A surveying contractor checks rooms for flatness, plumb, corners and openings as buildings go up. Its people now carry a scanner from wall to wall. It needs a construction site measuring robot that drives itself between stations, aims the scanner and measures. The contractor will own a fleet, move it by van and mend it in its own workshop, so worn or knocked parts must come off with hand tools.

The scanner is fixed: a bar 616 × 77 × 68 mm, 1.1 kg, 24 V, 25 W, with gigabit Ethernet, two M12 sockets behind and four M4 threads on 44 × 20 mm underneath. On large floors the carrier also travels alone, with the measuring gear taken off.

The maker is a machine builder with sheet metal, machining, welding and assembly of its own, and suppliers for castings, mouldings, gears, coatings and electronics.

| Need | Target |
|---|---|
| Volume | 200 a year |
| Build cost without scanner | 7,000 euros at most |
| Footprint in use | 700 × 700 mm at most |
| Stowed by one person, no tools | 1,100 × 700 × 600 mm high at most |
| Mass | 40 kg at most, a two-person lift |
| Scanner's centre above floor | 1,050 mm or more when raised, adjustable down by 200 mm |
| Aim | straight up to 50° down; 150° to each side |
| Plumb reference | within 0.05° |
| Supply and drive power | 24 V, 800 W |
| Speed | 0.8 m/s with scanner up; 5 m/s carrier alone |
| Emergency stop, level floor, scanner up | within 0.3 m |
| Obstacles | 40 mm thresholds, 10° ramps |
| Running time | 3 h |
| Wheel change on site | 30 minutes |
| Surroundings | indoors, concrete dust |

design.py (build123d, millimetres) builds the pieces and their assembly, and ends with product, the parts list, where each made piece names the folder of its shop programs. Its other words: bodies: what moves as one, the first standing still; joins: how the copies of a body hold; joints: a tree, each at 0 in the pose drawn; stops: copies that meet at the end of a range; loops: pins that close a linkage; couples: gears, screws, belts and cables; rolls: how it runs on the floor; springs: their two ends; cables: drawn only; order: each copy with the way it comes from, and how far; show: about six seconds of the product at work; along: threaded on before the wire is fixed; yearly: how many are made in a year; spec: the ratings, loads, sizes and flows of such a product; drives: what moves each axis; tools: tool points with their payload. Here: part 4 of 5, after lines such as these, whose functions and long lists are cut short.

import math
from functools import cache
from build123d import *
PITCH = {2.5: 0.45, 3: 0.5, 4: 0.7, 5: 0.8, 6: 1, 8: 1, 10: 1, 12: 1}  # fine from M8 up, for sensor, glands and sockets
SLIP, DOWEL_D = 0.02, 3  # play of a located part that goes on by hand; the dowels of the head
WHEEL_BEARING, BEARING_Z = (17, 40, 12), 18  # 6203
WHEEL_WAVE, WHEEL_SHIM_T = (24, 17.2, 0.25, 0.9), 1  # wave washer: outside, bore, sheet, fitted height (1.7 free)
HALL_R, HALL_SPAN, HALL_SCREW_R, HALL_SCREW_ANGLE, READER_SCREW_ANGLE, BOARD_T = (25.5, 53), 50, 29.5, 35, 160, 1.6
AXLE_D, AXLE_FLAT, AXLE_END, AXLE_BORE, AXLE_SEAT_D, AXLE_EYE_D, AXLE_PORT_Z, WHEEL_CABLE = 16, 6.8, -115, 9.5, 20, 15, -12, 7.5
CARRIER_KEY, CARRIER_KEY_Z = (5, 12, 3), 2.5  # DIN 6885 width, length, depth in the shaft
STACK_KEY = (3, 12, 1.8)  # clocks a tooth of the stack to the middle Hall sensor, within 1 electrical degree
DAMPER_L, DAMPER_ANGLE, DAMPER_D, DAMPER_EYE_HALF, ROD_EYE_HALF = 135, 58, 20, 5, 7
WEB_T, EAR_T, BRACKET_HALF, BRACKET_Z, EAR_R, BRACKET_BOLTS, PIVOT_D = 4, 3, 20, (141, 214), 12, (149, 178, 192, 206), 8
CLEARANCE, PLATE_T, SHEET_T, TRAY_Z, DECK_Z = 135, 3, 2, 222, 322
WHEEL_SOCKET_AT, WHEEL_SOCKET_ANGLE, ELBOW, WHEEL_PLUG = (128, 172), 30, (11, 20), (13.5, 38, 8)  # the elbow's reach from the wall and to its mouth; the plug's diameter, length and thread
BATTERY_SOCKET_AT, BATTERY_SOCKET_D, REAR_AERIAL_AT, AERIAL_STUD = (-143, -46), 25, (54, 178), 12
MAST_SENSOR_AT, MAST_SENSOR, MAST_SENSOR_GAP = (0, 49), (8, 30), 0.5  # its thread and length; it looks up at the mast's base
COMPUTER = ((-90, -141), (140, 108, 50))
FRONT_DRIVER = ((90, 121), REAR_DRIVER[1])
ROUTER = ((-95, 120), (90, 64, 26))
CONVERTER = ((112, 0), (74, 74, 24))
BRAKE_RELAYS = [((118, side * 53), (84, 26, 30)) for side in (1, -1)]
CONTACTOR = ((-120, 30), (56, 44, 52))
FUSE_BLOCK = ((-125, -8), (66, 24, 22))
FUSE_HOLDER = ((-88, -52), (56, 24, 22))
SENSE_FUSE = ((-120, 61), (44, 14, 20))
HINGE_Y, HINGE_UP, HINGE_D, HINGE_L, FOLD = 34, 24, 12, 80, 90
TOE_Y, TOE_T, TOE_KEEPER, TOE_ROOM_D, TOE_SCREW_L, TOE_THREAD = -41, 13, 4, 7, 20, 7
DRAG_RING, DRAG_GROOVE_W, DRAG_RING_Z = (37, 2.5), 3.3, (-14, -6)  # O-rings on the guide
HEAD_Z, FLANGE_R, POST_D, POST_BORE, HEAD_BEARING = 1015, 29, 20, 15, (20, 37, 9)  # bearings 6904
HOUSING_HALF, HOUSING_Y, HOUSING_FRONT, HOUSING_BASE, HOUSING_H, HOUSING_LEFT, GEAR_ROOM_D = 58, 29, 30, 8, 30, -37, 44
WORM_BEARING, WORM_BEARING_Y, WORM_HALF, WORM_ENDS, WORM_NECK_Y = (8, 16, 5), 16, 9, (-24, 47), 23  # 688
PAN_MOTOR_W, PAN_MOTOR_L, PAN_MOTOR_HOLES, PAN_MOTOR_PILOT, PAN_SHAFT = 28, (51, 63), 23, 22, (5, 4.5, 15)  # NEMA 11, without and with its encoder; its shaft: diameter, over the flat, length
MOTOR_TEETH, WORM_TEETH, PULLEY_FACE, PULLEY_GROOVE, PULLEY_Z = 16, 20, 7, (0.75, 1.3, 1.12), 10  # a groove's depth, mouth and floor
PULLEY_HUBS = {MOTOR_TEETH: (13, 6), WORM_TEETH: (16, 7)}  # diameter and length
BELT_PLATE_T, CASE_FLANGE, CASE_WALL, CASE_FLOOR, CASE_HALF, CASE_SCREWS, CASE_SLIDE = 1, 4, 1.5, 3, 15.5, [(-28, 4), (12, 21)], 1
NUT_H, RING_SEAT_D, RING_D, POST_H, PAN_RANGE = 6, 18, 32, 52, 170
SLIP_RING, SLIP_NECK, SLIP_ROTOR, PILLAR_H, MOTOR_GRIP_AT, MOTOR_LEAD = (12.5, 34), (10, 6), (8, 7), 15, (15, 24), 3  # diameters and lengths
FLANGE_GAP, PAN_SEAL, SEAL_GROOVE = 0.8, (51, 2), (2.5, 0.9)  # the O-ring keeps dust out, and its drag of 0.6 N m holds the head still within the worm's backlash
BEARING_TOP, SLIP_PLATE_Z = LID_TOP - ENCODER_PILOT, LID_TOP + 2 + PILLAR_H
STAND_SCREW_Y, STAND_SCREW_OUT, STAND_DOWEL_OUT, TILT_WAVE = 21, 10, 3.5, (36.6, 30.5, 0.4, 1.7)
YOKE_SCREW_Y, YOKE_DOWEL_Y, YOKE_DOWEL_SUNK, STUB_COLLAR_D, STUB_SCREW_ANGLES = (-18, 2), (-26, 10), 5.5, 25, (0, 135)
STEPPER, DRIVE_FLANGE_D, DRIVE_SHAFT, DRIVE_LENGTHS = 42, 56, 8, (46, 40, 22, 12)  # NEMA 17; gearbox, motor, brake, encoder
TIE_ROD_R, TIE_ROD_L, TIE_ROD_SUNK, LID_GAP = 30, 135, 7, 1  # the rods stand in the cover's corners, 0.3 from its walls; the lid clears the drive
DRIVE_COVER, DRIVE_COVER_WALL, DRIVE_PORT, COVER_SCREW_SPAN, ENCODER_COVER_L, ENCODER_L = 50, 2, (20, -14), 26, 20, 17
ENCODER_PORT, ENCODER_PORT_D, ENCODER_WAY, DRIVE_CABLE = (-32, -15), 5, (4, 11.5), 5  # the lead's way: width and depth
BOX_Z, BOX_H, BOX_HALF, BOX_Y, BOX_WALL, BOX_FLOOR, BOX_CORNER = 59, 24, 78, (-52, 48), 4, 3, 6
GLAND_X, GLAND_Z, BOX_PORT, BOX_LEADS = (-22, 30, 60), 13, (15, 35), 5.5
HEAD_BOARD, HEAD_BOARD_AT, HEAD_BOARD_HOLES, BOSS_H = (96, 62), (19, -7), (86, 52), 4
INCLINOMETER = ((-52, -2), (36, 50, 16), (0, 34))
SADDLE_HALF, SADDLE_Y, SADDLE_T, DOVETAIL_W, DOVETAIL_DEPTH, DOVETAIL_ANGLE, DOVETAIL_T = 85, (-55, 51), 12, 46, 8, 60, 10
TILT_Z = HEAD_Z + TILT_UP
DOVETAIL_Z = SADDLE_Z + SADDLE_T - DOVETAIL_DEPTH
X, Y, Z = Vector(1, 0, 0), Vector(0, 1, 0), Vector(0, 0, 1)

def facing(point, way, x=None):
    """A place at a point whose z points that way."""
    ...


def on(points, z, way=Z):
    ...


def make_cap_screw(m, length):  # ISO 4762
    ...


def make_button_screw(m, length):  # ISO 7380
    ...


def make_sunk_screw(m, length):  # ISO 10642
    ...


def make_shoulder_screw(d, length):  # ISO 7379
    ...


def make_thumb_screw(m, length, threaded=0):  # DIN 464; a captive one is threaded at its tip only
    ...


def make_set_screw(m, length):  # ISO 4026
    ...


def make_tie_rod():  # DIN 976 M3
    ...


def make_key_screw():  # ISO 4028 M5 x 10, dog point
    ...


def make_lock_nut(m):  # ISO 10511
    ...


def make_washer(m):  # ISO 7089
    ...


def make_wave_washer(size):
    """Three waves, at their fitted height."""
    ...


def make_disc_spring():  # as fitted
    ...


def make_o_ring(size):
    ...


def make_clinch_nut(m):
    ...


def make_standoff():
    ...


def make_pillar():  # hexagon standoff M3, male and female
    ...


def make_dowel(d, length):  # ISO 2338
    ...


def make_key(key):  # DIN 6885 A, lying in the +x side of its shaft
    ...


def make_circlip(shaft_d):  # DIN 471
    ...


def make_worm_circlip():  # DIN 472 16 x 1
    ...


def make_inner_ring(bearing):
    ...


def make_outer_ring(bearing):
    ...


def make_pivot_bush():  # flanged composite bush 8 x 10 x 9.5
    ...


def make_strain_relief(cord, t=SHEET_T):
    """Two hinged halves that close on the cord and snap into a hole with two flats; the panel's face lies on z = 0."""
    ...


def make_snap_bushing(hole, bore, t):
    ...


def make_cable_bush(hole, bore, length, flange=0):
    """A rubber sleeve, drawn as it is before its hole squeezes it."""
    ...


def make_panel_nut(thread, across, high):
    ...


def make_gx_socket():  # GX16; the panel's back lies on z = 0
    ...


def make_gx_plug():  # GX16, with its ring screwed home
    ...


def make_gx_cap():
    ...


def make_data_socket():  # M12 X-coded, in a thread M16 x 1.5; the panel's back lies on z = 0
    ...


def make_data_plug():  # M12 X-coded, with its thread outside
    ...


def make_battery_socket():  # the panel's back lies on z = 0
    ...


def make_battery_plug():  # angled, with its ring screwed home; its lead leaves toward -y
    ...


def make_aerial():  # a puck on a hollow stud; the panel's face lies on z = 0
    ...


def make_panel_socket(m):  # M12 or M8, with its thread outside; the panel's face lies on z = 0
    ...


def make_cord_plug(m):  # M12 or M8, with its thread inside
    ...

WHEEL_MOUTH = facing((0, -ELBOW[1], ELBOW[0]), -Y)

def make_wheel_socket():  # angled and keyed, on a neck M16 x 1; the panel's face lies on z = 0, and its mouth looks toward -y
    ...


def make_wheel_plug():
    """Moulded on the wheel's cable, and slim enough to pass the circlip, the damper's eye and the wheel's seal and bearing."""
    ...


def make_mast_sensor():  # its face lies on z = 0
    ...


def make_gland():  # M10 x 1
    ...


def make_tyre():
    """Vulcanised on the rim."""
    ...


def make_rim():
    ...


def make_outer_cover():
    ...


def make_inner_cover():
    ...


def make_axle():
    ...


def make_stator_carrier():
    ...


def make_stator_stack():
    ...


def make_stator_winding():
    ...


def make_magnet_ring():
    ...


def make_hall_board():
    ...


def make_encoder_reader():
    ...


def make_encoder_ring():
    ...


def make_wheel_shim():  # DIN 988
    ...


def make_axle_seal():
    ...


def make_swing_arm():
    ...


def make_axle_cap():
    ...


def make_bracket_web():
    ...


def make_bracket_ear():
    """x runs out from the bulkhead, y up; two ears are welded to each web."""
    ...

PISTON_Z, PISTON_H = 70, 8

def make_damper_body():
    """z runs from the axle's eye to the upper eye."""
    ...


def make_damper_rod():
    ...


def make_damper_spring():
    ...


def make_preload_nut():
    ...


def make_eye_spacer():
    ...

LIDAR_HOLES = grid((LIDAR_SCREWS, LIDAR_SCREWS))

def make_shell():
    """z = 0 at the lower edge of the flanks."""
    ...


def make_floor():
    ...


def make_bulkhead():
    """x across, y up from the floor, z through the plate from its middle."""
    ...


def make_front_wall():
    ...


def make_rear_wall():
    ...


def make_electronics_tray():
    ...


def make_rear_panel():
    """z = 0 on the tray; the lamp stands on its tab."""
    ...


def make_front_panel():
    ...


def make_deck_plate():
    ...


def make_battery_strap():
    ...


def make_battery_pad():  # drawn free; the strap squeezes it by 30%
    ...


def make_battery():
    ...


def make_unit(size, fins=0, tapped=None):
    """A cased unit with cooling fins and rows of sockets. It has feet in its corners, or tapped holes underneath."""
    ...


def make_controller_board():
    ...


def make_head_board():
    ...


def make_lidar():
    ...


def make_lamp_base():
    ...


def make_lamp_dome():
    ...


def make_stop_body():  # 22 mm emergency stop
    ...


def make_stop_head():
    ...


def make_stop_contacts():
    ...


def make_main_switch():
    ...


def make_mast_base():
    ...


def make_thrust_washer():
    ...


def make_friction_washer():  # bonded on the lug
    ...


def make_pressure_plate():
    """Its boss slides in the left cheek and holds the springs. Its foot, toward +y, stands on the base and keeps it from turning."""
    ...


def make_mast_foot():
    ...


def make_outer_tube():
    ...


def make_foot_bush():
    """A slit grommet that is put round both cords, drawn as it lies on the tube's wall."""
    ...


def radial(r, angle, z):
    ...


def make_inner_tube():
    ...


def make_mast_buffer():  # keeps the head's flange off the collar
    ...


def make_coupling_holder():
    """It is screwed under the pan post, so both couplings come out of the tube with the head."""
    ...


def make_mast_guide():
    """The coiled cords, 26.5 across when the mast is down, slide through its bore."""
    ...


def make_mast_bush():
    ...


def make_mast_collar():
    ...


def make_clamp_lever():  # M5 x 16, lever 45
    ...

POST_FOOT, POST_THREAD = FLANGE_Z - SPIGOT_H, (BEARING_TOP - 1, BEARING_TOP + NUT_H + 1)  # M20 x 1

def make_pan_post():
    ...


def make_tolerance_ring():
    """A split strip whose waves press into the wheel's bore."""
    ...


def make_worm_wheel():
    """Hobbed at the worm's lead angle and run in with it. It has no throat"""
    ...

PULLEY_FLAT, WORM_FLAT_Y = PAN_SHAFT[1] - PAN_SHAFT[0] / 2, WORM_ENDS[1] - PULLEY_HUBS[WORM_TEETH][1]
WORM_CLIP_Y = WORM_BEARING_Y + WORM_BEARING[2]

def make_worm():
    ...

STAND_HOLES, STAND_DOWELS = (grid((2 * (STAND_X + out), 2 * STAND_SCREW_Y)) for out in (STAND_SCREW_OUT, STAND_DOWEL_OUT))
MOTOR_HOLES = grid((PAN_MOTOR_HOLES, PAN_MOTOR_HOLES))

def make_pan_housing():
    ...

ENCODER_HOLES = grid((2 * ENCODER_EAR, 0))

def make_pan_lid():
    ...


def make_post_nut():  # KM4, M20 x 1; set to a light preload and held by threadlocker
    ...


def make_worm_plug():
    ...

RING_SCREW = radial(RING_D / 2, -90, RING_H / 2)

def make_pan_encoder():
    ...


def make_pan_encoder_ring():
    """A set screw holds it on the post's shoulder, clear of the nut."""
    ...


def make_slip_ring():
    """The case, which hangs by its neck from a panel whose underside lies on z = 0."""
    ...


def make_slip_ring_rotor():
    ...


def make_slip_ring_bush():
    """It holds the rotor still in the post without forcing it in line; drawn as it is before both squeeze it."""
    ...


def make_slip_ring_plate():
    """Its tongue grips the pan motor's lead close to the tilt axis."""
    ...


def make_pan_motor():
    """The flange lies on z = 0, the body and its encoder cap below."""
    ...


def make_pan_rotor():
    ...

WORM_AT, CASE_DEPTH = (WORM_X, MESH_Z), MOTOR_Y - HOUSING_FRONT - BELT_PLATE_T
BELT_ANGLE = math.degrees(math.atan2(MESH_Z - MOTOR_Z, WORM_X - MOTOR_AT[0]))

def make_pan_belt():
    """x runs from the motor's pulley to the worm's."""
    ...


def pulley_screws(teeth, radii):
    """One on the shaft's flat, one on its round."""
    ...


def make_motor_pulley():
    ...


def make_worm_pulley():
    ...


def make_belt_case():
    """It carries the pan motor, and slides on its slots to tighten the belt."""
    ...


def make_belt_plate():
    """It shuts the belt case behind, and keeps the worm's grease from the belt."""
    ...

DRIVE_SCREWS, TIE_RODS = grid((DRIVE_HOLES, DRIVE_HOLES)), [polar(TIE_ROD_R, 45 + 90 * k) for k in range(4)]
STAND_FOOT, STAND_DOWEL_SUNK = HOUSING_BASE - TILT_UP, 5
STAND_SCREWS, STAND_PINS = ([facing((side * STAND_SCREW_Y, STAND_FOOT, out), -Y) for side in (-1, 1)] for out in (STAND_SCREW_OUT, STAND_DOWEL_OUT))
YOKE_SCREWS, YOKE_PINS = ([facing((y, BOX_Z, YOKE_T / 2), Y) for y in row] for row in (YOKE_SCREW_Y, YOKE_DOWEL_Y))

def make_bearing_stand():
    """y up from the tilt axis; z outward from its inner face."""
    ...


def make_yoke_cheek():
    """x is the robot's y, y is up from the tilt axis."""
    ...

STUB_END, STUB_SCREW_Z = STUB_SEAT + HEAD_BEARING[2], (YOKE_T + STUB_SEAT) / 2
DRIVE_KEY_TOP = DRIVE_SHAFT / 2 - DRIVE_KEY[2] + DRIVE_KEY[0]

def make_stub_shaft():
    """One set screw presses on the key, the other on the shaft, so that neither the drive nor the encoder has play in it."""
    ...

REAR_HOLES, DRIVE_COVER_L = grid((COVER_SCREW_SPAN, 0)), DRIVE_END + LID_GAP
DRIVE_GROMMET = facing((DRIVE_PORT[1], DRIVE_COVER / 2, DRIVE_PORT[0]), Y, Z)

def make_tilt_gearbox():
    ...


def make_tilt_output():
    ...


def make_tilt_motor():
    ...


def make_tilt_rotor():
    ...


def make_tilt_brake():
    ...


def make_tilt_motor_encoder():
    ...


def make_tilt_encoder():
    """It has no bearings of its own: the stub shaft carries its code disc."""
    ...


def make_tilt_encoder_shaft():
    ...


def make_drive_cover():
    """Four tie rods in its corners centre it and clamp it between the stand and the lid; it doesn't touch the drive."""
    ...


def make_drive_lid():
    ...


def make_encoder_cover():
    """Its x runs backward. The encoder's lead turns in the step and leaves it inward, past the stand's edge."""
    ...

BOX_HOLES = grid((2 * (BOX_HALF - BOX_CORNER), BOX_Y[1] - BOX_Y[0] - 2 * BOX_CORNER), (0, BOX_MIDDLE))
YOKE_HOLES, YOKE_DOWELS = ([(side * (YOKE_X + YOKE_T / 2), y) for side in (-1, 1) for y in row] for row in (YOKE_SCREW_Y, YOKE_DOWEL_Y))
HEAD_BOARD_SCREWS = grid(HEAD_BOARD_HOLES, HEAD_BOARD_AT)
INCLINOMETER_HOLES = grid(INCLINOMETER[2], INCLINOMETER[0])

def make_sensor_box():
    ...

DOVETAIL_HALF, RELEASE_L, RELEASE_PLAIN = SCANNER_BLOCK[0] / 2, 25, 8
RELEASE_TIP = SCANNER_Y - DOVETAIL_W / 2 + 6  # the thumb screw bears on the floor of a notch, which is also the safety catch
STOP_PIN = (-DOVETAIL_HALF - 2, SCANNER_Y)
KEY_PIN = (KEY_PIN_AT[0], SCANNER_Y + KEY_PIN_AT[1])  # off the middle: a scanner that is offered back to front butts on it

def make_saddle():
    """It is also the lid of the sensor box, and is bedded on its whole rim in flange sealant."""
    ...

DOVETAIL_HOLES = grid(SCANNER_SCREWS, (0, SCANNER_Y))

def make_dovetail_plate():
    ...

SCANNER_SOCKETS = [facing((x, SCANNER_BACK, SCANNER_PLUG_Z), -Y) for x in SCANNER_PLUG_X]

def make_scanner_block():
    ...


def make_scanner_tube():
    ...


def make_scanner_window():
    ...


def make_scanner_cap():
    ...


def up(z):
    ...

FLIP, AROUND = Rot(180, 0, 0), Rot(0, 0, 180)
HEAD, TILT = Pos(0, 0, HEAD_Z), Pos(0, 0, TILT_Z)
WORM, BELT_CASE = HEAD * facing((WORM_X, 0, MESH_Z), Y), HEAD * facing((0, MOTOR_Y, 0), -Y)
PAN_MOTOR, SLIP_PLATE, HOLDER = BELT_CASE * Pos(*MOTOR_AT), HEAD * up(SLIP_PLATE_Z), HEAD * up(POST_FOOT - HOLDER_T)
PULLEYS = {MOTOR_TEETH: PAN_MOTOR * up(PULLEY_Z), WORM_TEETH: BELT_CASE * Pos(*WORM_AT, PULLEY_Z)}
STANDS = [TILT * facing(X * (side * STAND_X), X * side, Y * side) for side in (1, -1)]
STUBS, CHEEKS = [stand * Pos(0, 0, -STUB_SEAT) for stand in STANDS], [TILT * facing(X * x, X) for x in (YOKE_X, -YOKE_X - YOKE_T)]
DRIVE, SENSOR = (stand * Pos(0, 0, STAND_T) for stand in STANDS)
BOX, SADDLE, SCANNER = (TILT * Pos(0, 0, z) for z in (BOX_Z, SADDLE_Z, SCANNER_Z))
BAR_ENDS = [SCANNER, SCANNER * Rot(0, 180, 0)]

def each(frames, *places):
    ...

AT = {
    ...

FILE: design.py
    "Encoder pillar": on(ENCODER_HOLES, HEAD_Z + SLIP_PLATE_Z - PILLAR_H),
    "Pan encoder screw": on(ENCODER_HOLES, HEAD_Z + SLIP_PLATE_Z + SHEET_T),
    "Slip ring plate": [SLIP_PLATE],
    "Slip ring": [SLIP_PLATE],
    "Slip ring rotor": [SLIP_PLATE],
    "Slip ring nut": [SLIP_PLATE * up(SHEET_T)],
    "Slip ring bush": [SLIP_PLATE * up(-SLIP_RING[1] - 1)],
    "Motor lead grommet": [SLIP_PLATE * Pos(*MOTOR_GRIP_AT, SHEET_T)],
    "Worm": [WORM],
    "Worm bearing inner ring": each([WORM, WORM * FLIP], up(WORM_BEARING_Y)),
    "Worm bearing outer ring": each([WORM, WORM * FLIP], up(WORM_BEARING_Y)),
    "Worm circlip": each([WORM, WORM * FLIP], up(WORM_CLIP_Y + 0.02)),
    "Worm plug": [WORM * FLIP * up(HOUSING_Y)],
    "Pan motor": [PAN_MOTOR],
    "Pan rotor": [PAN_MOTOR],
    "Pan motor screw": each([PAN_MOTOR], *on(MOTOR_HOLES, CASE_FLOOR)),
    "Motor pulley": [PULLEYS[MOTOR_TEETH]],
    "Worm pulley": [PULLEYS[WORM_TEETH]],
    "Pulley screw": [place * screw for teeth, place in PULLEYS.items() for screw in pulley_screws(teeth, (PULLEY_FLAT + 4, (PAN_SHAFT[0] - 0.01) / 2 + 4))],
    "Pan belt": [PULLEYS[MOTOR_TEETH] * up(PULLEY_FACE / 2) * Rot(0, 0, BELT_ANGLE)],
    "Belt case": [BELT_CASE],
    "Belt plate": [BELT_CASE * up(CASE_DEPTH)],
    "Case washer": each([BELT_CASE], *on(CASE_SCREWS, CASE_DEPTH - CASE_FLANGE, -Z)),
    "Case screw": each([BELT_CASE], *on(CASE_SCREWS, CASE_DEPTH - CASE_FLANGE - 0.5, -Z)),
    # Tilt
    "Bearing stand": STANDS,
    "Stand screw": on(STAND_HOLES, HEAD_Z, -Z),
    "Stand dowel": each(STANDS, *each(STAND_PINS, up(-STAND_DOWEL_SUNK))),
    "Tilt wave washer": each(STANDS, up(HEAD_BEARING[2])),
    "Tilt bearing inner ring": STANDS,
    "Tilt bearing outer ring": STANDS,
    "Stub shaft": STUBS,
    "Stub screw": each(STUBS, *[radial(r + 8, angle, STUB_SCREW_Z) for r, angle in zip((DRIVE_KEY_TOP, DRIVE_SHAFT / 2 - 0.01), STUB_SCREW_ANGLES)]),
    "Flange screw": each(STANDS, *on(DRIVE_SCREWS, 3.5, -Z)),
    "Tilt gearbox": [DRIVE],
    "Tilt output": [DRIVE],
    "Tilt motor": [DRIVE],
    "Tilt rotor": [DRIVE],
    "Tilt brake": [DRIVE],
    "Tilt motor encoder": [DRIVE],
    "Drive cover": [DRIVE],
    "Drive grommet": [DRIVE * DRIVE_GROMMET],
    "Drive lid": [DRIVE * up(DRIVE_COVER_L)],
    "Tie rod": each([DRIVE], *on(TIE_RODS, TIE_ROD_L - TIE_ROD_SUNK)),
    "Tie rod nut": each([DRIVE], *on(TIE_RODS, DRIVE_COVER_L + SHEET_T)),
    "Tilt encoder": [SENSOR],
    "Tilt encoder shaft": [SENSOR],
    "Encoder cover": [SENSOR],
    "Encoder bushing": each([SENSOR], *on([ENCODER_PORT], 0, -Z)),
    "End screw": each([SENSOR], *on(REAR_HOLES, ENCODER_COVER_L)),
    "Yoke cheek": CHEEKS,
    "Yoke dowel": each(CHEEKS, *each(YOKE_PINS, up(-YOKE_DOWEL_SUNK))),
    "Yoke screw": each([BOX], *on(YOKE_HOLES, BOX_FLOOR)),
    "Sensor box": [BOX],
    "Box bushing": each([BOX], *on([BOX_PORT], BOX_FLOOR)),
    "Gland": [BOX * facing((x, BOX_Y[0], GLAND_Z), -Y) for x in GLAND_X[::2]],
    "Brass gland": [BOX * facing((GLAND_X[1], BOX_Y[0], GLAND_Z), -Y)],
    "Inclinometer": [BOX * Pos(*INCLINOMETER[0], BOX_FLOOR)],
    "Inclinometer screw": each([BOX], *on(INCLINOMETER_HOLES, 0, -Z)),
    "Head board": [BOX * Pos(*HEAD_BOARD_AT, BOX_FLOOR + BOSS_H)],
    "Head board screw": each([BOX], *on(HEAD_BOARD_SCREWS, BOX_FLOOR + BOSS_H + BOARD_T)),
    "Saddle": [SADDLE],
    "Saddle screw": each([SADDLE], *on(BOX_HOLES, SADDLE_T - 4.5)),
    "Saddle pin": [SADDLE * Pos(*STOP_PIN, 0)],
    "Key pin": [SADDLE * Pos(*KEY_PIN, 0)],
    "Release screw": [TILT * facing((0, RELEASE_TIP - RELEASE_L, DOVETAIL_Z + DOVETAIL_DEPTH / 2), -Y)],
    "Dovetail plate": [TILT * up(DOVETAIL_Z)],
    "Dovetail screw": on(DOVETAIL_HOLES, TILT_Z + DOVETAIL_Z, -Z),
    "Scanner block": [SCANNER],
    "Scanner tube": BAR_ENDS,
    "Scanner window": BAR_ENDS,
    "Scanner cap": BAR_ENDS,
    "Scanner plug": [SCANNER * SCANNER_SOCKETS[0]],
}


def placed(name, piece):
    return [place * piece for place in AT[name]]


if __name__ == "__main__":
    assembly = Compound(children=[
        *placed("Floor", make_floor()),  # Floor
        *placed("Bulkhead", make_bulkhead()),  # Bulkhead
        *placed("Floor screw", make_button_screw(5, 12)),  # Floor screw
        *placed("Battery", make_battery()),  # Battery
        *placed("Battery pad", make_battery_pad()),  # Battery pad
        *placed("Battery strap", make_battery_strap()),  # Battery strap
        *placed("Strap nut", make_clinch_nut(5)),  # Strap nut
        *placed("Strap screw", make_button_screw(5, 8)),  # Strap screw
        *placed("Front wall", make_front_wall()),  # Front wall
        *placed("Rear wall", make_rear_wall()),  # Rear wall
        *placed("Wall screw", make_button_screw(4, 10)),  # Wall screw
        *placed("Wheel socket", make_wheel_socket()),  # Wheel socket
        *placed("Wheel socket nut", make_panel_nut(16, 19, 3)),  # Wheel socket nut
        *placed("Wheel plug", make_wheel_plug()),  # Wheel plug
        *placed("Main switch", make_main_switch()),  # Main switch
        *placed("Main switch nut", make_panel_nut(22, 27, 4)),  # Main switch nut
        *placed("Charging socket", make_gx_socket()),  # Charging socket
        *placed("Charging socket nut", make_panel_nut(16, 18, 2)),  # Charging socket nut
        *placed("Charging cap", make_gx_cap()),  # Charging cap
        *placed("Aerial", make_aerial()),  # Aerial
        *placed("Aerial nut", make_panel_nut(AERIAL_STUD, 17, 3)),  # Aerial nut
        *placed("Electronics tray", make_electronics_tray()),  # Electronics tray
        *placed("Tray screw", make_button_screw(5, 12)),  # Tray screw
        *placed("Tray bushing", make_snap_bushing(20, 17, PLATE_T)),  # Tray bushing
        *placed("Battery socket", make_battery_socket()),  # Battery socket
        *placed("Battery socket nut", make_panel_nut(BATTERY_SOCKET_D, 29, 3)),  # Battery socket nut
        *placed("Battery plug", make_battery_plug()),  # Battery plug
        *placed("Unit nut", make_clinch_nut(4)),  # Unit nut
        *placed("Computer", make_unit(COMPUTER[1], fins=16)),  # Computer
        *placed("Wheel driver", make_unit(FRONT_DRIVER[1], fins=12)),  # Wheel driver
        *placed("Router", make_unit(ROUTER[1])),  # Router
        *placed("Converter", make_unit(CONVERTER[1], fins=8)),  # Converter
        *placed("Contactor", make_unit(CONTACTOR[1])),  # Contactor
        *placed("Brake relay", make_unit(BRAKE_RELAYS[0][1])),  # Brake relay
        *placed("Fuse block", make_unit(FUSE_BLOCK[1])),  # Fuse block
        *placed("Fuse holder", make_unit(FUSE_HOLDER[1])),  # Fuse holder
        *placed("Sense fuse", make_unit(SENSE_FUSE[1])),  # Sense fuse
        *placed("Unit screw", make_button_screw(4, 8)),  # Unit screw
        *placed("Standoff", make_standoff()),  # Standoff
        *placed("Controller board", make_controller_board()),  # Controller board
        *placed("Controller screw", make_button_screw(3, 6)),  # Controller screw
        *placed("Rear panel", make_rear_panel()),  # Rear panel
        *placed("Front panel", make_front_panel()),  # Front panel
        *placed("Panel nut", make_clinch_nut(4)),  # Panel nut
        *placed("Panel screw", make_button_screw(4, 8)),  # Panel screw
        *placed("Lamp base", make_lamp_base()),  # Lamp base
        *placed("Lamp dome", make_lamp_dome()),  # Lamp dome
        *placed("Lamp nut", make_panel_nut(22, 27, 4)),  # Lamp nut
        *placed("Deck plate", make_deck_plate()),  # Deck plate
        *placed("Deck plate screw", make_sunk_screw(5, 16)),  # Deck plate screw
        *placed("Lidar", make_lidar()),  # Lidar
        *placed("Lidar screw", make_button_screw(3, 12)),  # Lidar screw
        *placed("Mast sensor", make_mast_sensor()),  # Mast sensor
        *placed("Mast sensor nut", make_panel_nut(MAST_SENSOR[0], 13, 4)),  # Mast sensor nut
        *placed("Deck socket", make_gx_socket()),  # Deck socket
        *placed("Deck socket nut", make_panel_nut(16, 18, 2)),  # Deck socket nut
        *placed("Deck plug", make_gx_plug()),  # Deck plug
        *placed("Data socket", make_data_socket()),  # Data socket
        *placed("Data socket nut", make_panel_nut(16, 19, 3)),  # Data socket nut
        *placed("Data plug", make_data_plug()),  # Data plug
        *placed("Shell", make_shell()),  # Shell
        *placed("Shell screw", make_button_screw(4, 10)),  # Shell screw
        *placed("Stop button body", make_stop_body()),  # Stop button body
        *placed("Stop button head", make_stop_head()),  # Stop button head
        *placed("Stop button nut", make_panel_nut(22, 26, 6)),  # Stop button nut
        *placed("Stop button contacts", make_stop_contacts()),  # Stop button contacts
        *placed("Bracket web", make_bracket_web()),  # Bracket web
        *placed("Bracket ear", make_bracket_ear()),  # Bracket ear
        *placed("Bracket bolt", make_button_screw(6, 12)),  # Bracket bolt
        *placed("Pivot screw", make_shoulder_screw(PIVOT_D, 40)),  # Pivot screw
        *placed("Pivot washer", make_washer(6)),  # Pivot washer
        *placed("Pivot nut", make_lock_nut(6)),  # Pivot nut
        *placed("Eye spacer", make_eye_spacer()),  # Eye spacer
        *placed("Swing arm", make_swing_arm()),  # Swing arm
        *placed("Pivot bush", make_pivot_bush()),  # Pivot bush
        *placed("Axle cap", make_axle_cap()),  # Axle cap
        *placed("Cap screw", make_cap_screw(5, 20)),  # Cap screw
        *placed("Damper body", make_damper_body()),  # Damper body
        *placed("Damper rod", make_damper_rod()),  # Damper rod
        *placed("Damper spring", make_damper_spring()),  # Damper spring
        *placed("Preload nut", make_preload_nut()),  # Preload nut
        *placed("Axle", make_axle()),  # Axle
        *placed("Axle circlip", make_circlip(AXLE_EYE_D)),  # Axle circlip
        *placed("Axle grommet", make_cable_bush(AXLE_BORE, WHEEL_CABLE, 8, flange=12.5)),  # Axle grommet
        *placed("Port bush", make_cable_bush(AXLE_BORE, 8, 6)),  # Port bush
        *placed("Carrier key", make_key(CARRIER_KEY)),  # Carrier key
        *placed("Stator carrier", make_stator_carrier()),  # Stator carrier
        *placed("Carrier circlip", make_circlip(AXLE_SEAT_D)),  # Carrier circlip
        *placed("Stack key", make_key(STACK_KEY)),  # Stack key
        *placed("Stator stack", make_stator_stack()),  # Stator stack
        *placed("Stator winding", make_stator_winding()),  # Stator winding
        *placed("Hall board", make_hall_board()),  # Hall board
        *placed("Encoder reader", make_encoder_reader()),  # Encoder reader
        *placed("Sensor screw", make_button_screw(3, 8)),  # Sensor screw
        *placed("Wheel shim", make_wheel_shim()),  # Wheel shim
        *placed("Wheel wave washer", make_wave_washer(WHEEL_WAVE)),  # Wheel wave washer
        *placed("Wheel bearing inner ring", make_inner_ring(WHEEL_BEARING)),  # Wheel bearing inner ring
        *placed("Wheel bearing outer ring", make_outer_ring(WHEEL_BEARING)),  # Wheel bearing outer ring
        *placed("Rim", make_rim()),  # Rim
        *placed("Tyre", make_tyre()),  # Tyre
        *placed("Magnet ring", make_magnet_ring()),  # Magnet ring
        *placed("Outer cover", make_outer_cover()),  # Outer cover
        *placed("Inner cover", make_inner_cover()),  # Inner cover
        *placed("Encoder ring", make_encoder_ring()),  # Encoder ring
        *placed("Axle seal", make_axle_seal()),  # Axle seal
        *placed("Cover screw", make_sunk_screw(4, 12)),  # Cover screw
        *placed("Mast base", make_mast_base()),  # Mast base
        *placed("Base dowel", make_dowel(5, 14)),  # Base dowel
        *placed("Base screw", make_cap_screw(6, 16)),  # Base screw
        *placed("Hinge pin", make_shoulder_screw(HINGE_D, HINGE_L)),  # Hinge pin
        *placed("Disc spring", make_disc_spring()),  # Disc spring
        *placed("Thrust washer", make_thrust_washer()),  # Thrust washer
        *placed("Pressure plate", make_pressure_plate()),  # Pressure plate
        *placed("Friction washer", make_friction_washer()),  # Friction washer
        *placed("Hinge washer", make_washer(10)),  # Hinge washer
        *placed("Hinge nut", make_lock_nut(10)),  # Hinge nut
        *placed("Toe screw", make_thumb_screw(6, TOE_SCREW_L, TOE_THREAD)),  # Toe screw
        *placed("Mast foot", make_mast_foot()),  # Mast foot
        *placed("Foot bush", make_foot_bush()),  # Foot bush
        *placed("Foot screw", make_button_screw(4, 6)),  # Foot screw
        *placed("Outer tube", make_outer_tube()),  # Outer tube
        *placed("Stop washer", make_washer(4)),  # Stop washer
        *placed("Stop screw", make_button_screw(4, 4)),  # Stop screw
        *placed("Mast collar", make_mast_collar()),  # Mast collar
        *placed("Mast bush", make_mast_bush()),  # Mast bush
        *placed("Key screw", make_key_screw()),  # Key screw
        *placed("Pinch screw", make_cap_screw(5, 16)),  # Pinch screw
        *placed("Clamp lever", make_clamp_lever()),  # Clamp lever
        *placed("Inner tube", make_inner_tube()),  # Inner tube
        *placed("Mast guide", make_mast_guide()),  # Mast guide
        *placed("Guide screw", make_set_screw(4, 4)),  # Guide screw
        *placed("Drag ring", make_o_ring(DRAG_RING)),  # Drag ring
        *placed("Mast buffer", make_mast_buffer()),  # Mast buffer
        *placed("Power coupling", make_panel_socket(12)),  # Power coupling
        *placed("Power coupling plug", make_cord_plug(12)),  # Power coupling plug
        *placed("Data coupling", make_panel_socket(8)),  # Data coupling
        *placed("Data coupling plug", make_cord_plug(8)),  # Data coupling plug
        *placed("Coupling holder", make_coupling_holder()),  # Coupling holder
        *placed("Holder screw", make_cap_screw(3, 10)),  # Holder screw
        *placed("Spigot screw", make_sunk_screw(3, 8)),  # Spigot screw
        *placed("Pan post", make_pan_post()),  # Pan post
        *placed("Pan stop pin", make_dowel(DOWEL_D, 8)),  # Pan stop pin
        *placed("Pan seal", make_o_ring(PAN_SEAL)),  # Pan seal
        *placed("Tolerance ring", make_tolerance_ring()),  # Tolerance ring
        *placed("Worm wheel", make_worm_wheel()),  # Worm wheel
        *placed("Post nut", make_post_nut()),  # Post nut
        *placed("Pan bearing inner ring", make_inner_ring(HEAD_BEARING)),  # Pan bearing inner ring
        *placed("Pan bearing outer ring", make_outer_ring(HEAD_BEARING)),  # Pan bearing outer ring
        *placed("Pan housing", make_pan_housing()),  # Pan housing
        *placed("Pan lid", make_pan_lid()),  # Pan lid
        *placed("Lid screw", make_sunk_screw(3, 16)),  # Lid screw
        *placed("Pan encoder", make_pan_encoder()),  # Pan encoder
        *placed("Pan encoder ring", make_pan_encoder_ring()),  # Pan encoder ring
        *placed("Encoder ring screw", make_set_screw(3, 6)),  # Encoder ring screw
        *placed("Encoder pillar", make_pillar()),  # Encoder pillar
        *placed("Pan encoder screw", make_button_screw(3, 6)),  # Pan encoder screw
        *placed("Slip ring plate", make_slip_ring_plate()),  # Slip ring plate
        *placed("Slip ring", make_slip_ring()),  # Slip ring
        *placed("Slip ring rotor", make_slip_ring_rotor()),  # Slip ring rotor
        *placed("Slip ring nut", make_panel_nut(SLIP_NECK[0], 13, 2.5)),  # Slip ring nut
        *placed("Slip ring bush", make_slip_ring_bush()),  # Slip ring bush
        *placed("Motor lead grommet", make_strain_relief(MOTOR_LEAD)),  # Motor lead grommet
        *placed("Worm", make_worm()),  # Worm
        *placed("Worm bearing inner ring", make_inner_ring(WORM_BEARING)),  # Worm bearing inner ring
        *placed("Worm bearing outer ring", make_outer_ring(WORM_BEARING)),  # Worm bearing outer ring
        *placed("Worm circlip", make_worm_circlip()),  # Worm circlip
        *placed("Worm plug", make_worm_plug()),  # Worm plug
        *placed("Pan motor", make_pan_motor()),  # Pan motor
        *placed("Pan rotor", make_pan_rotor()),  # Pan rotor
        *placed("Pan motor screw", make_cap_screw(2.5, 6)),  # Pan motor screw
        *placed("Motor pulley", make_motor_pulley()),  # Motor pulley
        *placed("Worm pulley", make_worm_pulley()),  # Worm pulley
        *placed("Pulley screw", make_set_screw(3, 4)),  # Pulley screw
        *placed("Pan belt", make_pan_belt()),  # Pan belt
        *placed("Belt case", make_belt_case()),  # Belt case
        *placed("Belt plate", make_belt_plate()),  # Belt plate
        *placed("Case washer", make_washer(3)),  # Case washer
        *placed("Case screw", make_cap_screw(3, 12)),  # Case screw
        *placed("Bearing stand", make_bearing_stand()),  # Bearing stand
        *placed("Stand screw", make_button_screw(4, 16)),  # Stand screw
        *placed("Stand dowel", make_dowel(DOWEL_D, 10)),  # Stand dowel
        *placed("Tilt wave washer", make_wave_washer(TILT_WAVE)),  # Tilt wave washer
        *placed("Tilt bearing inner ring", make_inner_ring(HEAD_BEARING)),  # Tilt bearing inner ring
        *placed("Tilt bearing outer ring", make_outer_ring(HEAD_BEARING)),  # Tilt bearing outer ring
        *placed("Stub shaft", make_stub_shaft()),  # Stub shaft
        *placed("Stub screw", make_set_screw(4, 8)),  # Stub screw
        *placed("Flange screw", make_cap_screw(3, 16)),  # Flange screw
        *placed("Tilt gearbox", make_tilt_gearbox()),  # Tilt gearbox
        *placed("Tilt output", make_tilt_output()),  # Tilt output
        *placed("Tilt motor", make_tilt_motor()),  # Tilt motor
        *placed("Tilt rotor", make_tilt_rotor()),  # Tilt rotor
        *placed("Tilt brake", make_tilt_brake()),  # Tilt brake
        *placed("Tilt motor encoder", make_tilt_motor_encoder()),  # Tilt motor encoder
        *placed("Drive cover", make_drive_cover()),  # Drive cover
        *placed("Drive grommet", make_strain_relief(DRIVE_CABLE)),  # Drive grommet
        *placed("Drive lid", make_drive_lid()),  # Drive lid
        *placed("Tie rod", make_tie_rod()),  # Tie rod
        *placed("Tie rod nut", make_lock_nut(3)),  # Tie rod nut
        *placed("Tilt encoder", make_tilt_encoder()),  # Tilt encoder
        *placed("Tilt encoder shaft", make_tilt_encoder_shaft()),  # Tilt encoder shaft
        *placed("Encoder cover", make_encoder_cover()),  # Encoder cover
        *placed("Encoder bushing", make_cable_bush(ENCODER_PORT_D, 2, 4, flange=11)),  # Encoder bushing
        *placed("End screw", make_button_screw(3, 8)),  # End screw
        *placed("Yoke cheek", make_yoke_cheek()),  # Yoke cheek
        *placed("Yoke dowel", make_dowel(DOWEL_D, 8)),  # Yoke dowel
        *placed("Yoke screw", make_sunk_screw(4, 12)),  # Yoke screw
        *placed("Sensor box", make_sensor_box()),  # Sensor box
        *placed("Box bushing", make_strain_relief(BOX_LEADS, BOX_FLOOR)),  # Box bushing
        *placed("Gland", make_gland()),  # Gland
        *placed("Brass gland", make_gland()),  # Brass gland
        *placed("Inclinometer", make_unit(INCLINOMETER[1], tapped=INCLINOMETER[2])),  # Inclinometer
        *placed("Inclinometer screw", make_button_screw(4, 10)),  # Inclinometer screw
        *placed("Head board", make_head_board()),  # Head board
        *placed("Head board screw", make_button_screw(3, 8)),  # Head board screw
        *placed("Saddle", make_saddle()),  # Saddle
        *placed("Saddle screw", make_cap_screw(4, 16)),  # Saddle screw
        *placed("Saddle pin", make_dowel(4, 10)),  # Saddle pin
        *placed("Key pin", make_dowel(DOWEL_D, 8)),  # Key pin
        *placed("Release screw", make_thumb_screw(4, RELEASE_L)),  # Release screw
        *placed("Dovetail plate", make_dovetail_plate()),  # Dovetail plate
        *placed("Dovetail screw", make_sunk_screw(4, 16)),  # Dovetail screw
        *placed("Scanner block", make_scanner_block()),  # Scanner block
        *placed("Scanner tube", make_scanner_tube()),  # Scanner tube
        *placed("Scanner window", make_scanner_window()),  # Scanner window
        *placed("Scanner cap", make_scanner_cap()),  # Scanner cap
        *placed("Scanner plug", make_cord_plug(12)),  # Scanner plug
    ])


# ======== The product

def all_of(*names):
    return [f"{name}-{k + 1}" for name in names for k in range(len(AT[name]))]


def share(k, *names, among=4):
    """The copies of these pieces that belong to corner k, or to side k."""
    return [copy for name in names for copy in all_of(name)[k * len(AT[name]) // among:(k + 1) * len(AT[name]) // among]]


def place_of(copy):
    name, _, number = copy.rpartition("-")
    return AT[name][int(number) - 1]


def xyz(vector):
    return [round(v, 4) for v in Vector(vector)]


def spot(place, x=0, y=0, z=0):
    return xyz((place * Pos(x, y, z)).position)


def way(place, x=0, y=0, z=1):
    return xyz((place * Pos(x, y, z)).position - place.position)


def thread(male, d, pitch, start, end):
    return {"male": male, "d": d, "pitch": pitch, "from": list(start), "to": list(end)}


def tapped(m, holes, start, end):
    return [thread(False, m, PITCH[m], (x, y, start), (x, y, end)) for x, y in holes]


def about_z(male, d, pitch, start, end):
    return [thread(male, d, pitch, (0, 0, start), (0, 0, end))]


def pulley_threads(teeth):
    hub = PULLEY_HUBS[teeth][0]
    return [thread(False, 3, PITCH[3], spot(place), spot(place, z=(PAN_SHAFT[0] - hub) / 2)) for place in pulley_screws(teeth, (hub / 2, hub / 2))]


def made(material, finish, **more):
    return {"material": material, "finish": finish, **more}


def bought(name, finish, grams, material="steel", **more):
    return {"bought": name, "finish": finish, "grams": grams, "material": material, **more}


def standard(name, finish="blackened steel"):
    return {"bought": name, "finish": finish}


BAR, SHEET, BLACK = "aluminium 6061-T6", "aluminium 5052-H32", "black anodised"
STATOR = "frameless outrunner stator 103 x 22, 27 slots, keyway, 24 V 200 W, 600 rpm at no load"
DAMPER = "oil damper, 135 between eyes, body threaded M20 x 1"
STOP = "emergency stop switch for a 22 mm hole, latching mushroom 30, 2 NC, 24 V 6 A"
DOME = "dome signal lamp 50 mm, LED green, 24 V 1.5 W"
ISOLATOR = "rotary battery switch 22 mm, 48 V 50 A"
GX6, GX2 = "round panel socket GX16 with nut, 6 pins, 5 A", "round panel socket GX16 with nut, 2 pins, 7 A"

M12X, POWER_SOCKET = "screened panel socket M12 X-coded with nut, gigabit Ethernet", "keyed round panel socket 25 with nut, 2 pins of 50 A and 2 of 10 A"
PUCK = "puck aerial 46 x 15 with stud, nut and coaxial lead, 2.4 and 5 GHz"
PAN_STEPPER = "closed-loop stepper motor 28 x 51 with encoder, 0.18 N m, 1.5 A"
WHEEL_SOCKET = "keyed angled panel socket with nut, 3 pins of 20 A (45 A peak) and 7 signal pins, sealed"
PROXIMITY = "inductive proximity sensor M8 x 1 with nut, flush, 2 mm on any metal, NO and NC outputs, 24 V"
CAPSULE = "capsule slip ring 12.5 with threaded neck and nut, gigabit Ethernet and 9 rings of 2 A"
GEARED = "geared stepper, 5 N m at the output of its precision planetary gearbox 50:1 with backlash under 10 arc minutes, closed-loop motor 42 x 40 of 1.5 A, 24 V spring brake"
RING_ENCODER, SHAFT_ENCODER = "absolute hollow-shaft encoder 42 with pilot 37, bore 18, 14 bit, 5 V", "bearingless absolute encoder 34 with square flange, 16 bit, 5 V"
BAR_SCANNER = "structured-light 3D scanner 616 x 77 x 68, 24 V 25 W, gigabit Ethernet"
HEAD_BALLS = "sealed ball bearing 6904, 20 x 37 x 9"

pieces = {
    "Floor": made(SHEET, "black paint"),
    "Bulkhead": made(BAR, BLACK),
    "Floor screw": standard("ISO7380 M5x12"),
    "Battery": bought("lithium battery pack 24 V 17.5 Ah with protection board, thermistor and fused charging port", "blue plastic", 3000, "lithium cells in a plastic case"),
    "Battery pad": made("foam", "black foam"),
    "Battery strap": made(SHEET, "aluminium"),
    "Strap nut": standard("CLINCH M5", "zinc steel"),
    "Strap screw": standard("ISO7380 M5x8"),
    "Front wall": made(SHEET, "black paint"),
    "Rear wall": made(SHEET, "black paint"),
    "Wall screw": standard("ISO7380 M4x10"),
    "Wheel socket": bought(WHEEL_SOCKET, "black plastic", 26, "zinc alloy", threads=about_z(True, 16, 1, 0, -8) + [thread(False, 12, 1, spot(WHEEL_MOUTH), spot(WHEEL_MOUTH, z=-WHEEL_PLUG[2]))]),
    "Wheel socket nut": bought(WHEEL_SOCKET, "nickel", 2.8, "brass", threads=about_z(False, 16, 1, 0, 3)),
    "Wheel plug": bought("keyed moulded motor plug 13.5 with screw ring M12, 3 contacts of 20 A (45 A peak) and 7 signal contacts", "black plastic", 12, "PA6", threads=about_z(True, 12, 1, 0, WHEEL_PLUG[2] + 1)),
    "Main switch": bought(ISOLATOR, "black plastic", 60, "PA6", threads=about_z(True, 22, 1.5, 0, -14)),
    "Main switch nut": bought(ISOLATOR, "black plastic", 3, "PA6", threads=about_z(False, 22, 1.5, 0, 4)),
    "Charging socket": bought(GX2, "nickel", 12, "zinc alloy", threads=about_z(True, 16, 1, 0, 11.5)),
    "Charging socket nut": bought(GX2, "nickel", 1.4, "brass", threads=about_z(False, 16, 1, 0, 2)),
    "Charging cap": bought("screw cap for a GX16 socket", "black plastic", 3, "PA6", threads=about_z(False, 16, 1, 4.5, 11.5)),
    "Aerial": bought(PUCK, "black plastic", 35, "ABS", threads=about_z(True, AERIAL_STUD, 1, 0, -12)),
    "Aerial nut": bought(PUCK, "nickel", 3, "brass", threads=about_z(False, AERIAL_STUD, 1, 0, 3)),
    "Electronics tray": made(SHEET, "black paint"),
    "Tray screw": standard("ISO7380 M5x12"),
    "Tray bushing": bought("nylon snap bushing for a 20 mm hole, 3 mm panel", "black plastic", 1.2, "PA6", flexible=True),
    "Battery socket": bought(POWER_SOCKET, "nickel", 35, "zinc alloy", threads=about_z(True, BATTERY_SOCKET_D, 1, 0, 15)),
    "Battery socket nut": bought(POWER_SOCKET, "nickel", 6, "brass", threads=about_z(False, BATTERY_SOCKET_D, 1, 0, 3)),
    "Battery plug": bought("keyed round cable plug 25, angled, 2 contacts of 50 A and 2 of 10 A", "black plastic", 45, "PA6", threads=about_z(False, BATTERY_SOCKET_D, 1, 7, 15)),
    "Unit nut": standard("CLINCH M4", "zinc steel"),
    "Computer": bought("fanless computer 12 V 25 W, two Ethernet ports, USB, 3.3 V serial port", "dark grey paint", 950, "aluminium"),
    "Wheel driver": bought("dual hub motor servo driver 24 V, 2 x 15 A, 45 A peak, CAN, hard-wired enable", BLACK, 400, "aluminium"),
    "Router": bought("wireless router 12 V 4 W, two aerial sockets", "grey plastic", 190, "ABS"),
    "Converter": bought("DC converter 24 V to 12 V, 10 A", "aluminium", 240, "aluminium"),
    "Contactor": bought("DC contactor 100 A, coil 24 V 4 W", "black plastic", 260, "PBT"),
    "Brake relay": bought("power relay block, 4 NC contacts of 30 A, coil 24 V 2 W", "black plastic", 110, "PBT"),
    "Fuse block": bought("fuse block 32 V with two blade fuses of 7.5 A and a minus bar of 60 A", "black plastic", 50, "PBT"),
    "Fuse holder": bought("fuse holder with 50 A fuse, 32 V", "red plastic", 45, "PBT"),
    "Sense fuse": bought("fuse holder with 1 A blade fuse, 32 V", "black plastic", 14, "PBT"),
    "Unit screw": standard("ISO7380 M4x8"),
    "Standoff": standard("STANDOFF M3x10", "zinc steel"),
    "Controller board": made("FR4", "green"),
    "Controller screw": standard("ISO7380 M3x6"),
    "Rear panel": made(SHEET, "black paint"),
    "Front panel": made(SHEET, "black paint"),
    "Panel nut": standard("CLINCH M4", "zinc steel"),
    "Panel screw": standard("ISO7380 M4x8"),
    "Lamp base": bought(DOME, "black plastic", 35, "PC", threads=about_z(True, 22, 1.5, 0, -20)),
    "Lamp dome": bought(DOME, "#38f060 plastic", 15, "PC"),
    "Lamp nut": bought(DOME, "black plastic", 3, "PA6", threads=about_z(False, 22, 1.5, 0, 4)),
    "Deck plate": made(BAR, BLACK),
    "Deck plate screw": standard("ISO10642 M5x16"),
    "Lidar": bought("360 degree lidar 76 x 39, 5 V 2 W", "black plastic", 190, "PC", threads=tapped(3, LIDAR_HOLES, 0, 7)),
    "Lidar screw": standard("ISO7380 M3x12"),
    "Mast sensor": bought(PROXIMITY, "stainless steel", 8, "stainless steel", threads=about_z(True, MAST_SENSOR[0], 1, 0, MAST_SENSOR[1])),
    "Mast sensor nut": bought(PROXIMITY, "stainless steel", 3, "stainless steel", threads=about_z(False, MAST_SENSOR[0], 1, 0, 4)),
    "Deck socket": bought(GX6, "nickel", 12, "zinc alloy", threads=about_z(True, 16, 1, 0, 11.5)),
    "Deck socket nut": bought(GX6, "nickel", 1.4, "brass", threads=about_z(False, 16, 1, 0, 2)),
    "Deck plug": bought("round cable plug GX16, 6 contacts, 5 A", "nickel", 24, "zinc alloy", threads=about_z(False, 16, 1, 4.5, 10.5)),
    "Data socket": bought(M12X, "nickel", 20, "brass", threads=about_z(True, 16, 1.5, 0, 11.5) + about_z(False, 12, 1, 3.5, 11.5)),
    "Data socket nut": bought(M12X, "nickel", 2.8, "brass", threads=about_z(False, 16, 1.5, 0, 3)),
    "Data plug": bought("screened cable plug M12 X-coded, gigabit Ethernet", "black plastic", 16, "zinc alloy", threads=about_z(True, 12, 1, 0, 9)),
    "Shell": made(SHEET, "#e6e4de paint"),
    "Shell screw": standard("ISO7380 M4x10"),
    "Stop button body": bought(STOP, "yellow plastic", 14, "PA6", threads=about_z(True, 22, 1.5, -0.5, -13)),
    "Stop button head": bought(STOP, "red plastic", 9, "PA6"),
    "Stop button nut": bought(STOP, "grey plastic", 4, "PA6", threads=about_z(False, 22, 1.5, 0, 6)),
    "Stop button contacts": bought(STOP, "grey plastic", 28, "PA6"),
    "Bracket web": made("mild steel S235", "black paint"),
    "Bracket ear": made("mild steel S235", "black paint"),
    "Bracket bolt": standard("ISO7380 M6x12"),
    "Pivot screw": bought("shoulder screw 8 x 40, M6, ISO 7379, 12.9", "blackened steel", 23, "alloy steel 12.9", threads=about_z(True, 6, 1, -2.6, -11)),
    "Pivot washer": standard("ISO7089 M6", "zinc steel"),
    "Pivot nut": standard("ISO7040 M6", "zinc steel"),
    "Eye spacer": made(BAR, BLACK),
    "Swing arm": made(BAR, BLACK),
    "Pivot bush": bought("flanged composite bush 8 x 10 x 9.5, flange 15", "tin-plated steel", 2.75, "mild steel strip with sintered bronze and PTFE lining"),
    "Axle cap": made(BAR, BLACK),
    "Cap screw": standard("ISO4762 M5x20"),
    "Damper body": bought(DAMPER, BLACK, 55, "aluminium", threads=about_z(True, DAMPER_D, 1, PISTON_Z + 10, DAMPER_L - 16)),
    "Damper rod": bought(DAMPER, "blackened steel", 75),
    "Damper spring": made("spring steel", "black paint"),
    "Preload nut": bought("spring seat nut M20 x 1 for the damper", BLACK, 7, "aluminium", threads=about_z(False, DAMPER_D, 1, 0, 7)),
    "Axle": made("steel C45", "blackened steel"),
    "Axle circlip": bought("shaft circlip DIN 471 15 x 1, groove 14.3 x 1.1", "blackened steel", 0.7, "spring steel", flexible=True),
    "Axle grommet": bought("sealing sleeve for a 9.5 mm bore, cable 7.5, NBR", "black rubber", 0.4, "rubber"),
    "Port bush": bought("cable sleeve for a 9.5 mm bore, 8 x 6, silicone", "black rubber", 0.2, "rubber"),
    "Carrier key": bought("round-ended key 5 x 5 x 12 to DIN 6885", "bright steel", 2.1, "steel C45"),
    "Stator carrier": made(BAR, "aluminium"),
    "Carrier circlip": bought("shaft circlip DIN 471 20 x 1.2, groove 19 x 1.3", "blackened steel", 1.3, "spring steel", flexible=True),
    "Stack key": bought("round-ended key 3 x 3 x 12 to DIN 6885", "bright steel", 0.8, "steel C45"),
    "Stator stack": bought(STATOR, "steel", 510, "laminated silicon steel"),
    "Stator winding": bought(STATOR, "copper", 270, "copper"),
    "Hall board": made("FR4", "green"),
    "Encoder reader": bought("magnetic encoder reader, 1024 lines, 5 V", "black plastic", 4, "PBT"),
    "Sensor screw": standard("ISO7380 M3x8"),
    "Wheel shim": bought("shim ring 17 x 24 x 1, steel, DIN 988", "bright steel", 1.8),
    "Wheel wave washer": bought("wave spring washer 17 x 24 x 0.25, for 17 mm shaft, 30 N", "bright steel", 0.43, "spring steel", flexible=True),
    "Wheel bearing inner ring": standard("BEARING 6203", "steel"),
    "Wheel bearing outer ring": standard("BEARING 6203", "steel"),
    "Rim": made(BAR, "aluminium"),
    "Tyre": made("rubber NR", "#35332f rubber"),
    "Magnet ring": bought("frameless outrunner rotor 118 x 28, 30 neodymium magnets in a steel ring", "nickel", 500),
    "Outer cover": made(BAR, "aluminium"),
    "Inner cover": made(BAR, "aluminium"),
    "Encoder ring": bought("multipole encoder ring magnet 52 x 47 x 4.5", "dark grey plastic", 7, "bonded ferrite"),
    "Axle seal": bought("rotary shaft seal 17 x 30 x 7, type A, nbr", "black rubber", 7.4, "rubber"),
    "Cover screw": standard("ISO10642 M4x12"),
    "Mast base": made(BAR, BLACK),
    "Base dowel": standard("ISO2338 5x14", "steel"),
    "Base screw": standard("ISO4762 M6x16"),
    "Hinge pin": bought("shoulder screw 12 x 80, M10, ISO 7379, 12.9", "blackened steel", 93, "alloy steel 12.9", threads=about_z(True, 10, 1.5, -3, -16)),
    "Disc spring": bought("conical spring washer 25 x 12.2 x 1.5 to DIN 2093, drawn as it is pressed with 2370 N", "blackened steel", 4.4, "spring steel 51CrV4"),
    "Thrust washer": bought("hardened thrust washer 12 x 26 x 1.5", "blackened steel", 4.9),
    "Pressure plate": made("steel C45", "blackened steel"),
    "Friction washer": bought("friction washer 24 x 40 x 1.5, friction 0.3 to 0.4", "dark grey plastic", 2.3, "phenolic brake lining"),
    "Hinge washer": standard("ISO7089 M10"),
    "Hinge nut": standard("ISO7040 M10"),
    "Toe screw": bought("captive knurled thumb screw M6 x 20 with locking patch, head 24 x 15", "blackened steel", 29, threads=about_z(True, 6, 1, TOE_THREAD - TOE_SCREW_L, -TOE_SCREW_L)),
    "Mast foot": made(BAR, BLACK),
    "Foot bush": bought("slit rubber grommet for a 24 mm hole, 24 x 10, 2 mm panel", "black rubber", 3.5, "rubber"),
    "Foot screw": standard("ISO7380 M4x6"),
    "Outer tube": made(BAR, BLACK),
    "Stop washer": standard("ISO7089 M4", "stainless steel"),
    "Stop screw": standard("ISO7380 M4x4", "stainless steel"),
    "Mast collar": made(BAR, BLACK),
    "Mast bush": made("acetal (POM)", "black plastic"),
    "Key screw": bought("dog point set screw ISO 4028 M5 x 10", "blackened steel", 1, threads=about_z(True, 5, 0.8, 0, -6.75)),
    "Pinch screw": standard("ISO4762 M5x16"),
    "Clamp lever": bought("adjustable clamping lever M5 x 16, lever 45 mm, zinc", "black paint", 36, "zinc die casting", threads=about_z(True, 5, 0.8, 0, -16)),
    "Inner tube": made(BAR, BLACK),
    "Mast guide": made("acetal (POM)", "black plastic"),
    "Guide screw": standard("ISO4026 M4x4"),
    "Drag ring": standard("ORING 37x2.5", "black rubber"),
    "Mast buffer": bought("rubber washer 37.5 x 56 x 4, NBR", "black rubber", 6.5, "rubber"),
    "Power coupling": bought("panel socket M12 A-coded, 5 pins, 60 V 4 A", "nickel", 12, "brass", threads=about_z(True, 12, 1, 0, -6) + about_z(True, 12, 1, 3, 12)),
    "Power coupling plug": bought("cable plug M12 A-coded, 5 contacts, 4 A", "black plastic", 14, "PA6", threads=about_z(False, 12, 1, 2, 9)),
    "Data coupling": bought("screened panel socket M8, 8 pins, gigabit Ethernet", "nickel", 6, "brass", threads=about_z(True, 8, 1, 0, -6) + about_z(True, 8, 1, 3, 12)),
    "Data coupling plug": bought("screened cable plug M8, 8 contacts, gigabit Ethernet", "black plastic", 7, "zinc alloy", threads=about_z(False, 8, 1, 2, 9)),
    "Coupling holder": made(BAR, "aluminium"),
    "Holder screw": standard("ISO4762 M3x10"),
    "Spigot screw": standard("ISO10642 M3x8"),
    "Pan post": made("aluminium 7075-T6", BLACK, threads=about_z(True, POST_D, 1, *POST_THREAD)),
    "Pan stop pin": standard("ISO2338 3x8", "steel"),
    "Pan seal": standard("ORING 51x2", "black rubber"),
    "Tolerance ring": bought("tolerance ring 20 x 10 for a shaft groove of 19, slips at 6 N m", "stainless steel", 1, "stainless spring steel 301", flexible=True),
    "Worm wheel": made("phosphor bronze", "bronze"),
    "Post nut": bought("bearing lock nut KM4, M20 x 1", "steel", 19, threads=about_z(False, POST_D, 1, 0, NUT_H)),
    "Pan bearing inner ring": bought(HEAD_BALLS, "steel", 12),
    "Pan bearing outer ring": bought(HEAD_BALLS, "steel", 25),
    "Pan housing": made(BAR, BLACK),
    "Pan lid": made(BAR, BLACK),
    "Lid screw": standard("ISO10642 M3x16"),
    "Pan encoder": bought(RING_ENCODER, BLACK, 28, "aluminium"),
    "Pan encoder ring": bought(RING_ENCODER, "steel", 30, threads=[thread(False, 3, 0.5, spot(RING_SCREW), spot(RING_SCREW, z=(RING_SEAT_D - RING_D) / 2))]),
    "Encoder ring screw": standard("ISO4026 M3x6"),
    "Encoder pillar": bought("hexagon standoff M3 x 15, male and female, stud 6", "nickel", 3.2, "brass", threads=about_z(True, 3, 0.5, 0, -6) + about_z(False, 3, 0.5, PILLAR_H, PILLAR_H - 6)),
    "Pan encoder screw": standard("ISO7380 M3x6"),
    "Slip ring plate": made(SHEET, BLACK),
    "Slip ring": bought(CAPSULE, "black plastic", 6, "PBT", threads=about_z(True, SLIP_NECK[0], 1, 0, SLIP_NECK[1])),
    "Slip ring rotor": bought(CAPSULE, "black plastic", 7, "PBT with gold-plated brass rings"),
    "Slip ring nut": bought(CAPSULE, "nickel", 1.4, "brass", threads=about_z(False, SLIP_NECK[0], 1, 0, 2.5)),
    "Slip ring bush": bought("rubber bush 15.5 x 7.8 x 6, silicone", "black rubber", 1, "rubber"),
    "Motor lead grommet": bought("strain relief bushing, hole 8 x 7, round cord 3", "black plastic", 0.5, "PA6"),
    "Worm": made("alloy steel 42CrMo4", "steel"),
    "Worm bearing inner ring": standard("BEARING 688", "steel"),
    "Worm bearing outer ring": standard("BEARING 688", "steel"),
    "Worm circlip": bought("retaining ring for a 16 mm bore, DIN 472", "blackened steel", 0.5, "spring steel", flexible=True),
    "Worm plug": bought("sealing end cap 16 x 4, NBR", "black rubber", 1.5, "rubber"),
    "Pan motor": bought(PAN_STEPPER, "black paint", 175, threads=tapped(2.5, MOTOR_HOLES, 0, -4)),
    "Pan rotor": bought(PAN_STEPPER, "steel", 45),
    "Pan motor screw": standard("ISO4762 M2.5x6"),
    "Motor pulley": bought("flanged pulley of 16 teeth for a round-tooth belt 2 x 6, bore 5, hub tapped M3", "aluminium", 3.2, "aluminium", threads=pulley_threads(MOTOR_TEETH)),
    "Worm pulley": bought("flanged pulley of 20 teeth for a round-tooth belt 2 x 6, bore 5, hub tapped M3", "aluminium", 6, "aluminium", threads=pulley_threads(WORM_TEETH)),
    "Pulley screw": standard("ISO4026 M3x4"),
    "Pan belt": bought("timing belt round-tooth 2 mm, 6 wide, endless, 158 long, 79 teeth", "black rubber", 1.2, "rubber", flexible=True),
    "Belt case": made(BAR, BLACK),
    "Belt plate": made(SHEET, BLACK),
    "Case washer": standard("ISO7089 M3"),
    "Case screw": standard("ISO4762 M3x12"),
    "Bearing stand": made(BAR, BLACK),
    "Stand screw": standard("ISO7380 M4x16"),
    "Stand dowel": standard("ISO2338 3x10", "steel"),
    "Tilt wave washer": bought("wave spring washer for bearing 6904, 36.6 x 30.5 x 0.4, 60 N", "bright steel", 1, "spring steel", flexible=True),
    "Tilt bearing inner ring": bought(HEAD_BALLS, "steel", 12),
    "Tilt bearing outer ring": bought(HEAD_BALLS, "steel", 25),
    "Stub shaft": made("steel C45", "blackened steel"),
    "Stub screw": standard("ISO4026 M4x8"),
    "Flange screw": standard("ISO4762 M3x16"),
    "Tilt gearbox": bought(GEARED, "steel", 210, threads=tapped(3, DRIVE_SCREWS, 0, 6)),
    "Tilt output": bought(GEARED, "steel", 75),
    "Tilt motor": bought(GEARED, "black paint", 215),
    "Tilt rotor": bought(GEARED, "steel", 85),
    "Tilt brake": bought(GEARED, "zinc steel", 130),
    "Tilt motor encoder": bought(GEARED, "black plastic", 20, "PBT"),
    "Drive cover": made("aluminium 6063-T6", BLACK),
    "Drive grommet": bought("strain relief bushing, hole 10 x 9, round cord 5", "black plastic", 1, "PA6"),
    "Drive lid": made(SHEET, BLACK),
    "Tie rod": standard("ROD M3x135", "zinc steel"),
    "Tie rod nut": standard("ISO10511 M3"),
    "Tilt encoder": bought(SHAFT_ENCODER, "aluminium", 50, "aluminium", threads=tapped(3, DRIVE_SCREWS, 0, 6) + tapped(3, REAR_HOLES, ENCODER_L, ENCODER_L - 7)),
    "Tilt encoder shaft": bought(SHAFT_ENCODER, "steel", 12),
    "Encoder cover": made(BAR, BLACK),
    "Encoder bushing": bought("sealing sleeve for a 5 mm bore, cable 2, flange 11, NBR", "black rubber", 0.3, "rubber"),
    "End screw": standard("ISO7380 M3x8"),
    "Yoke cheek": made(BAR, BLACK),
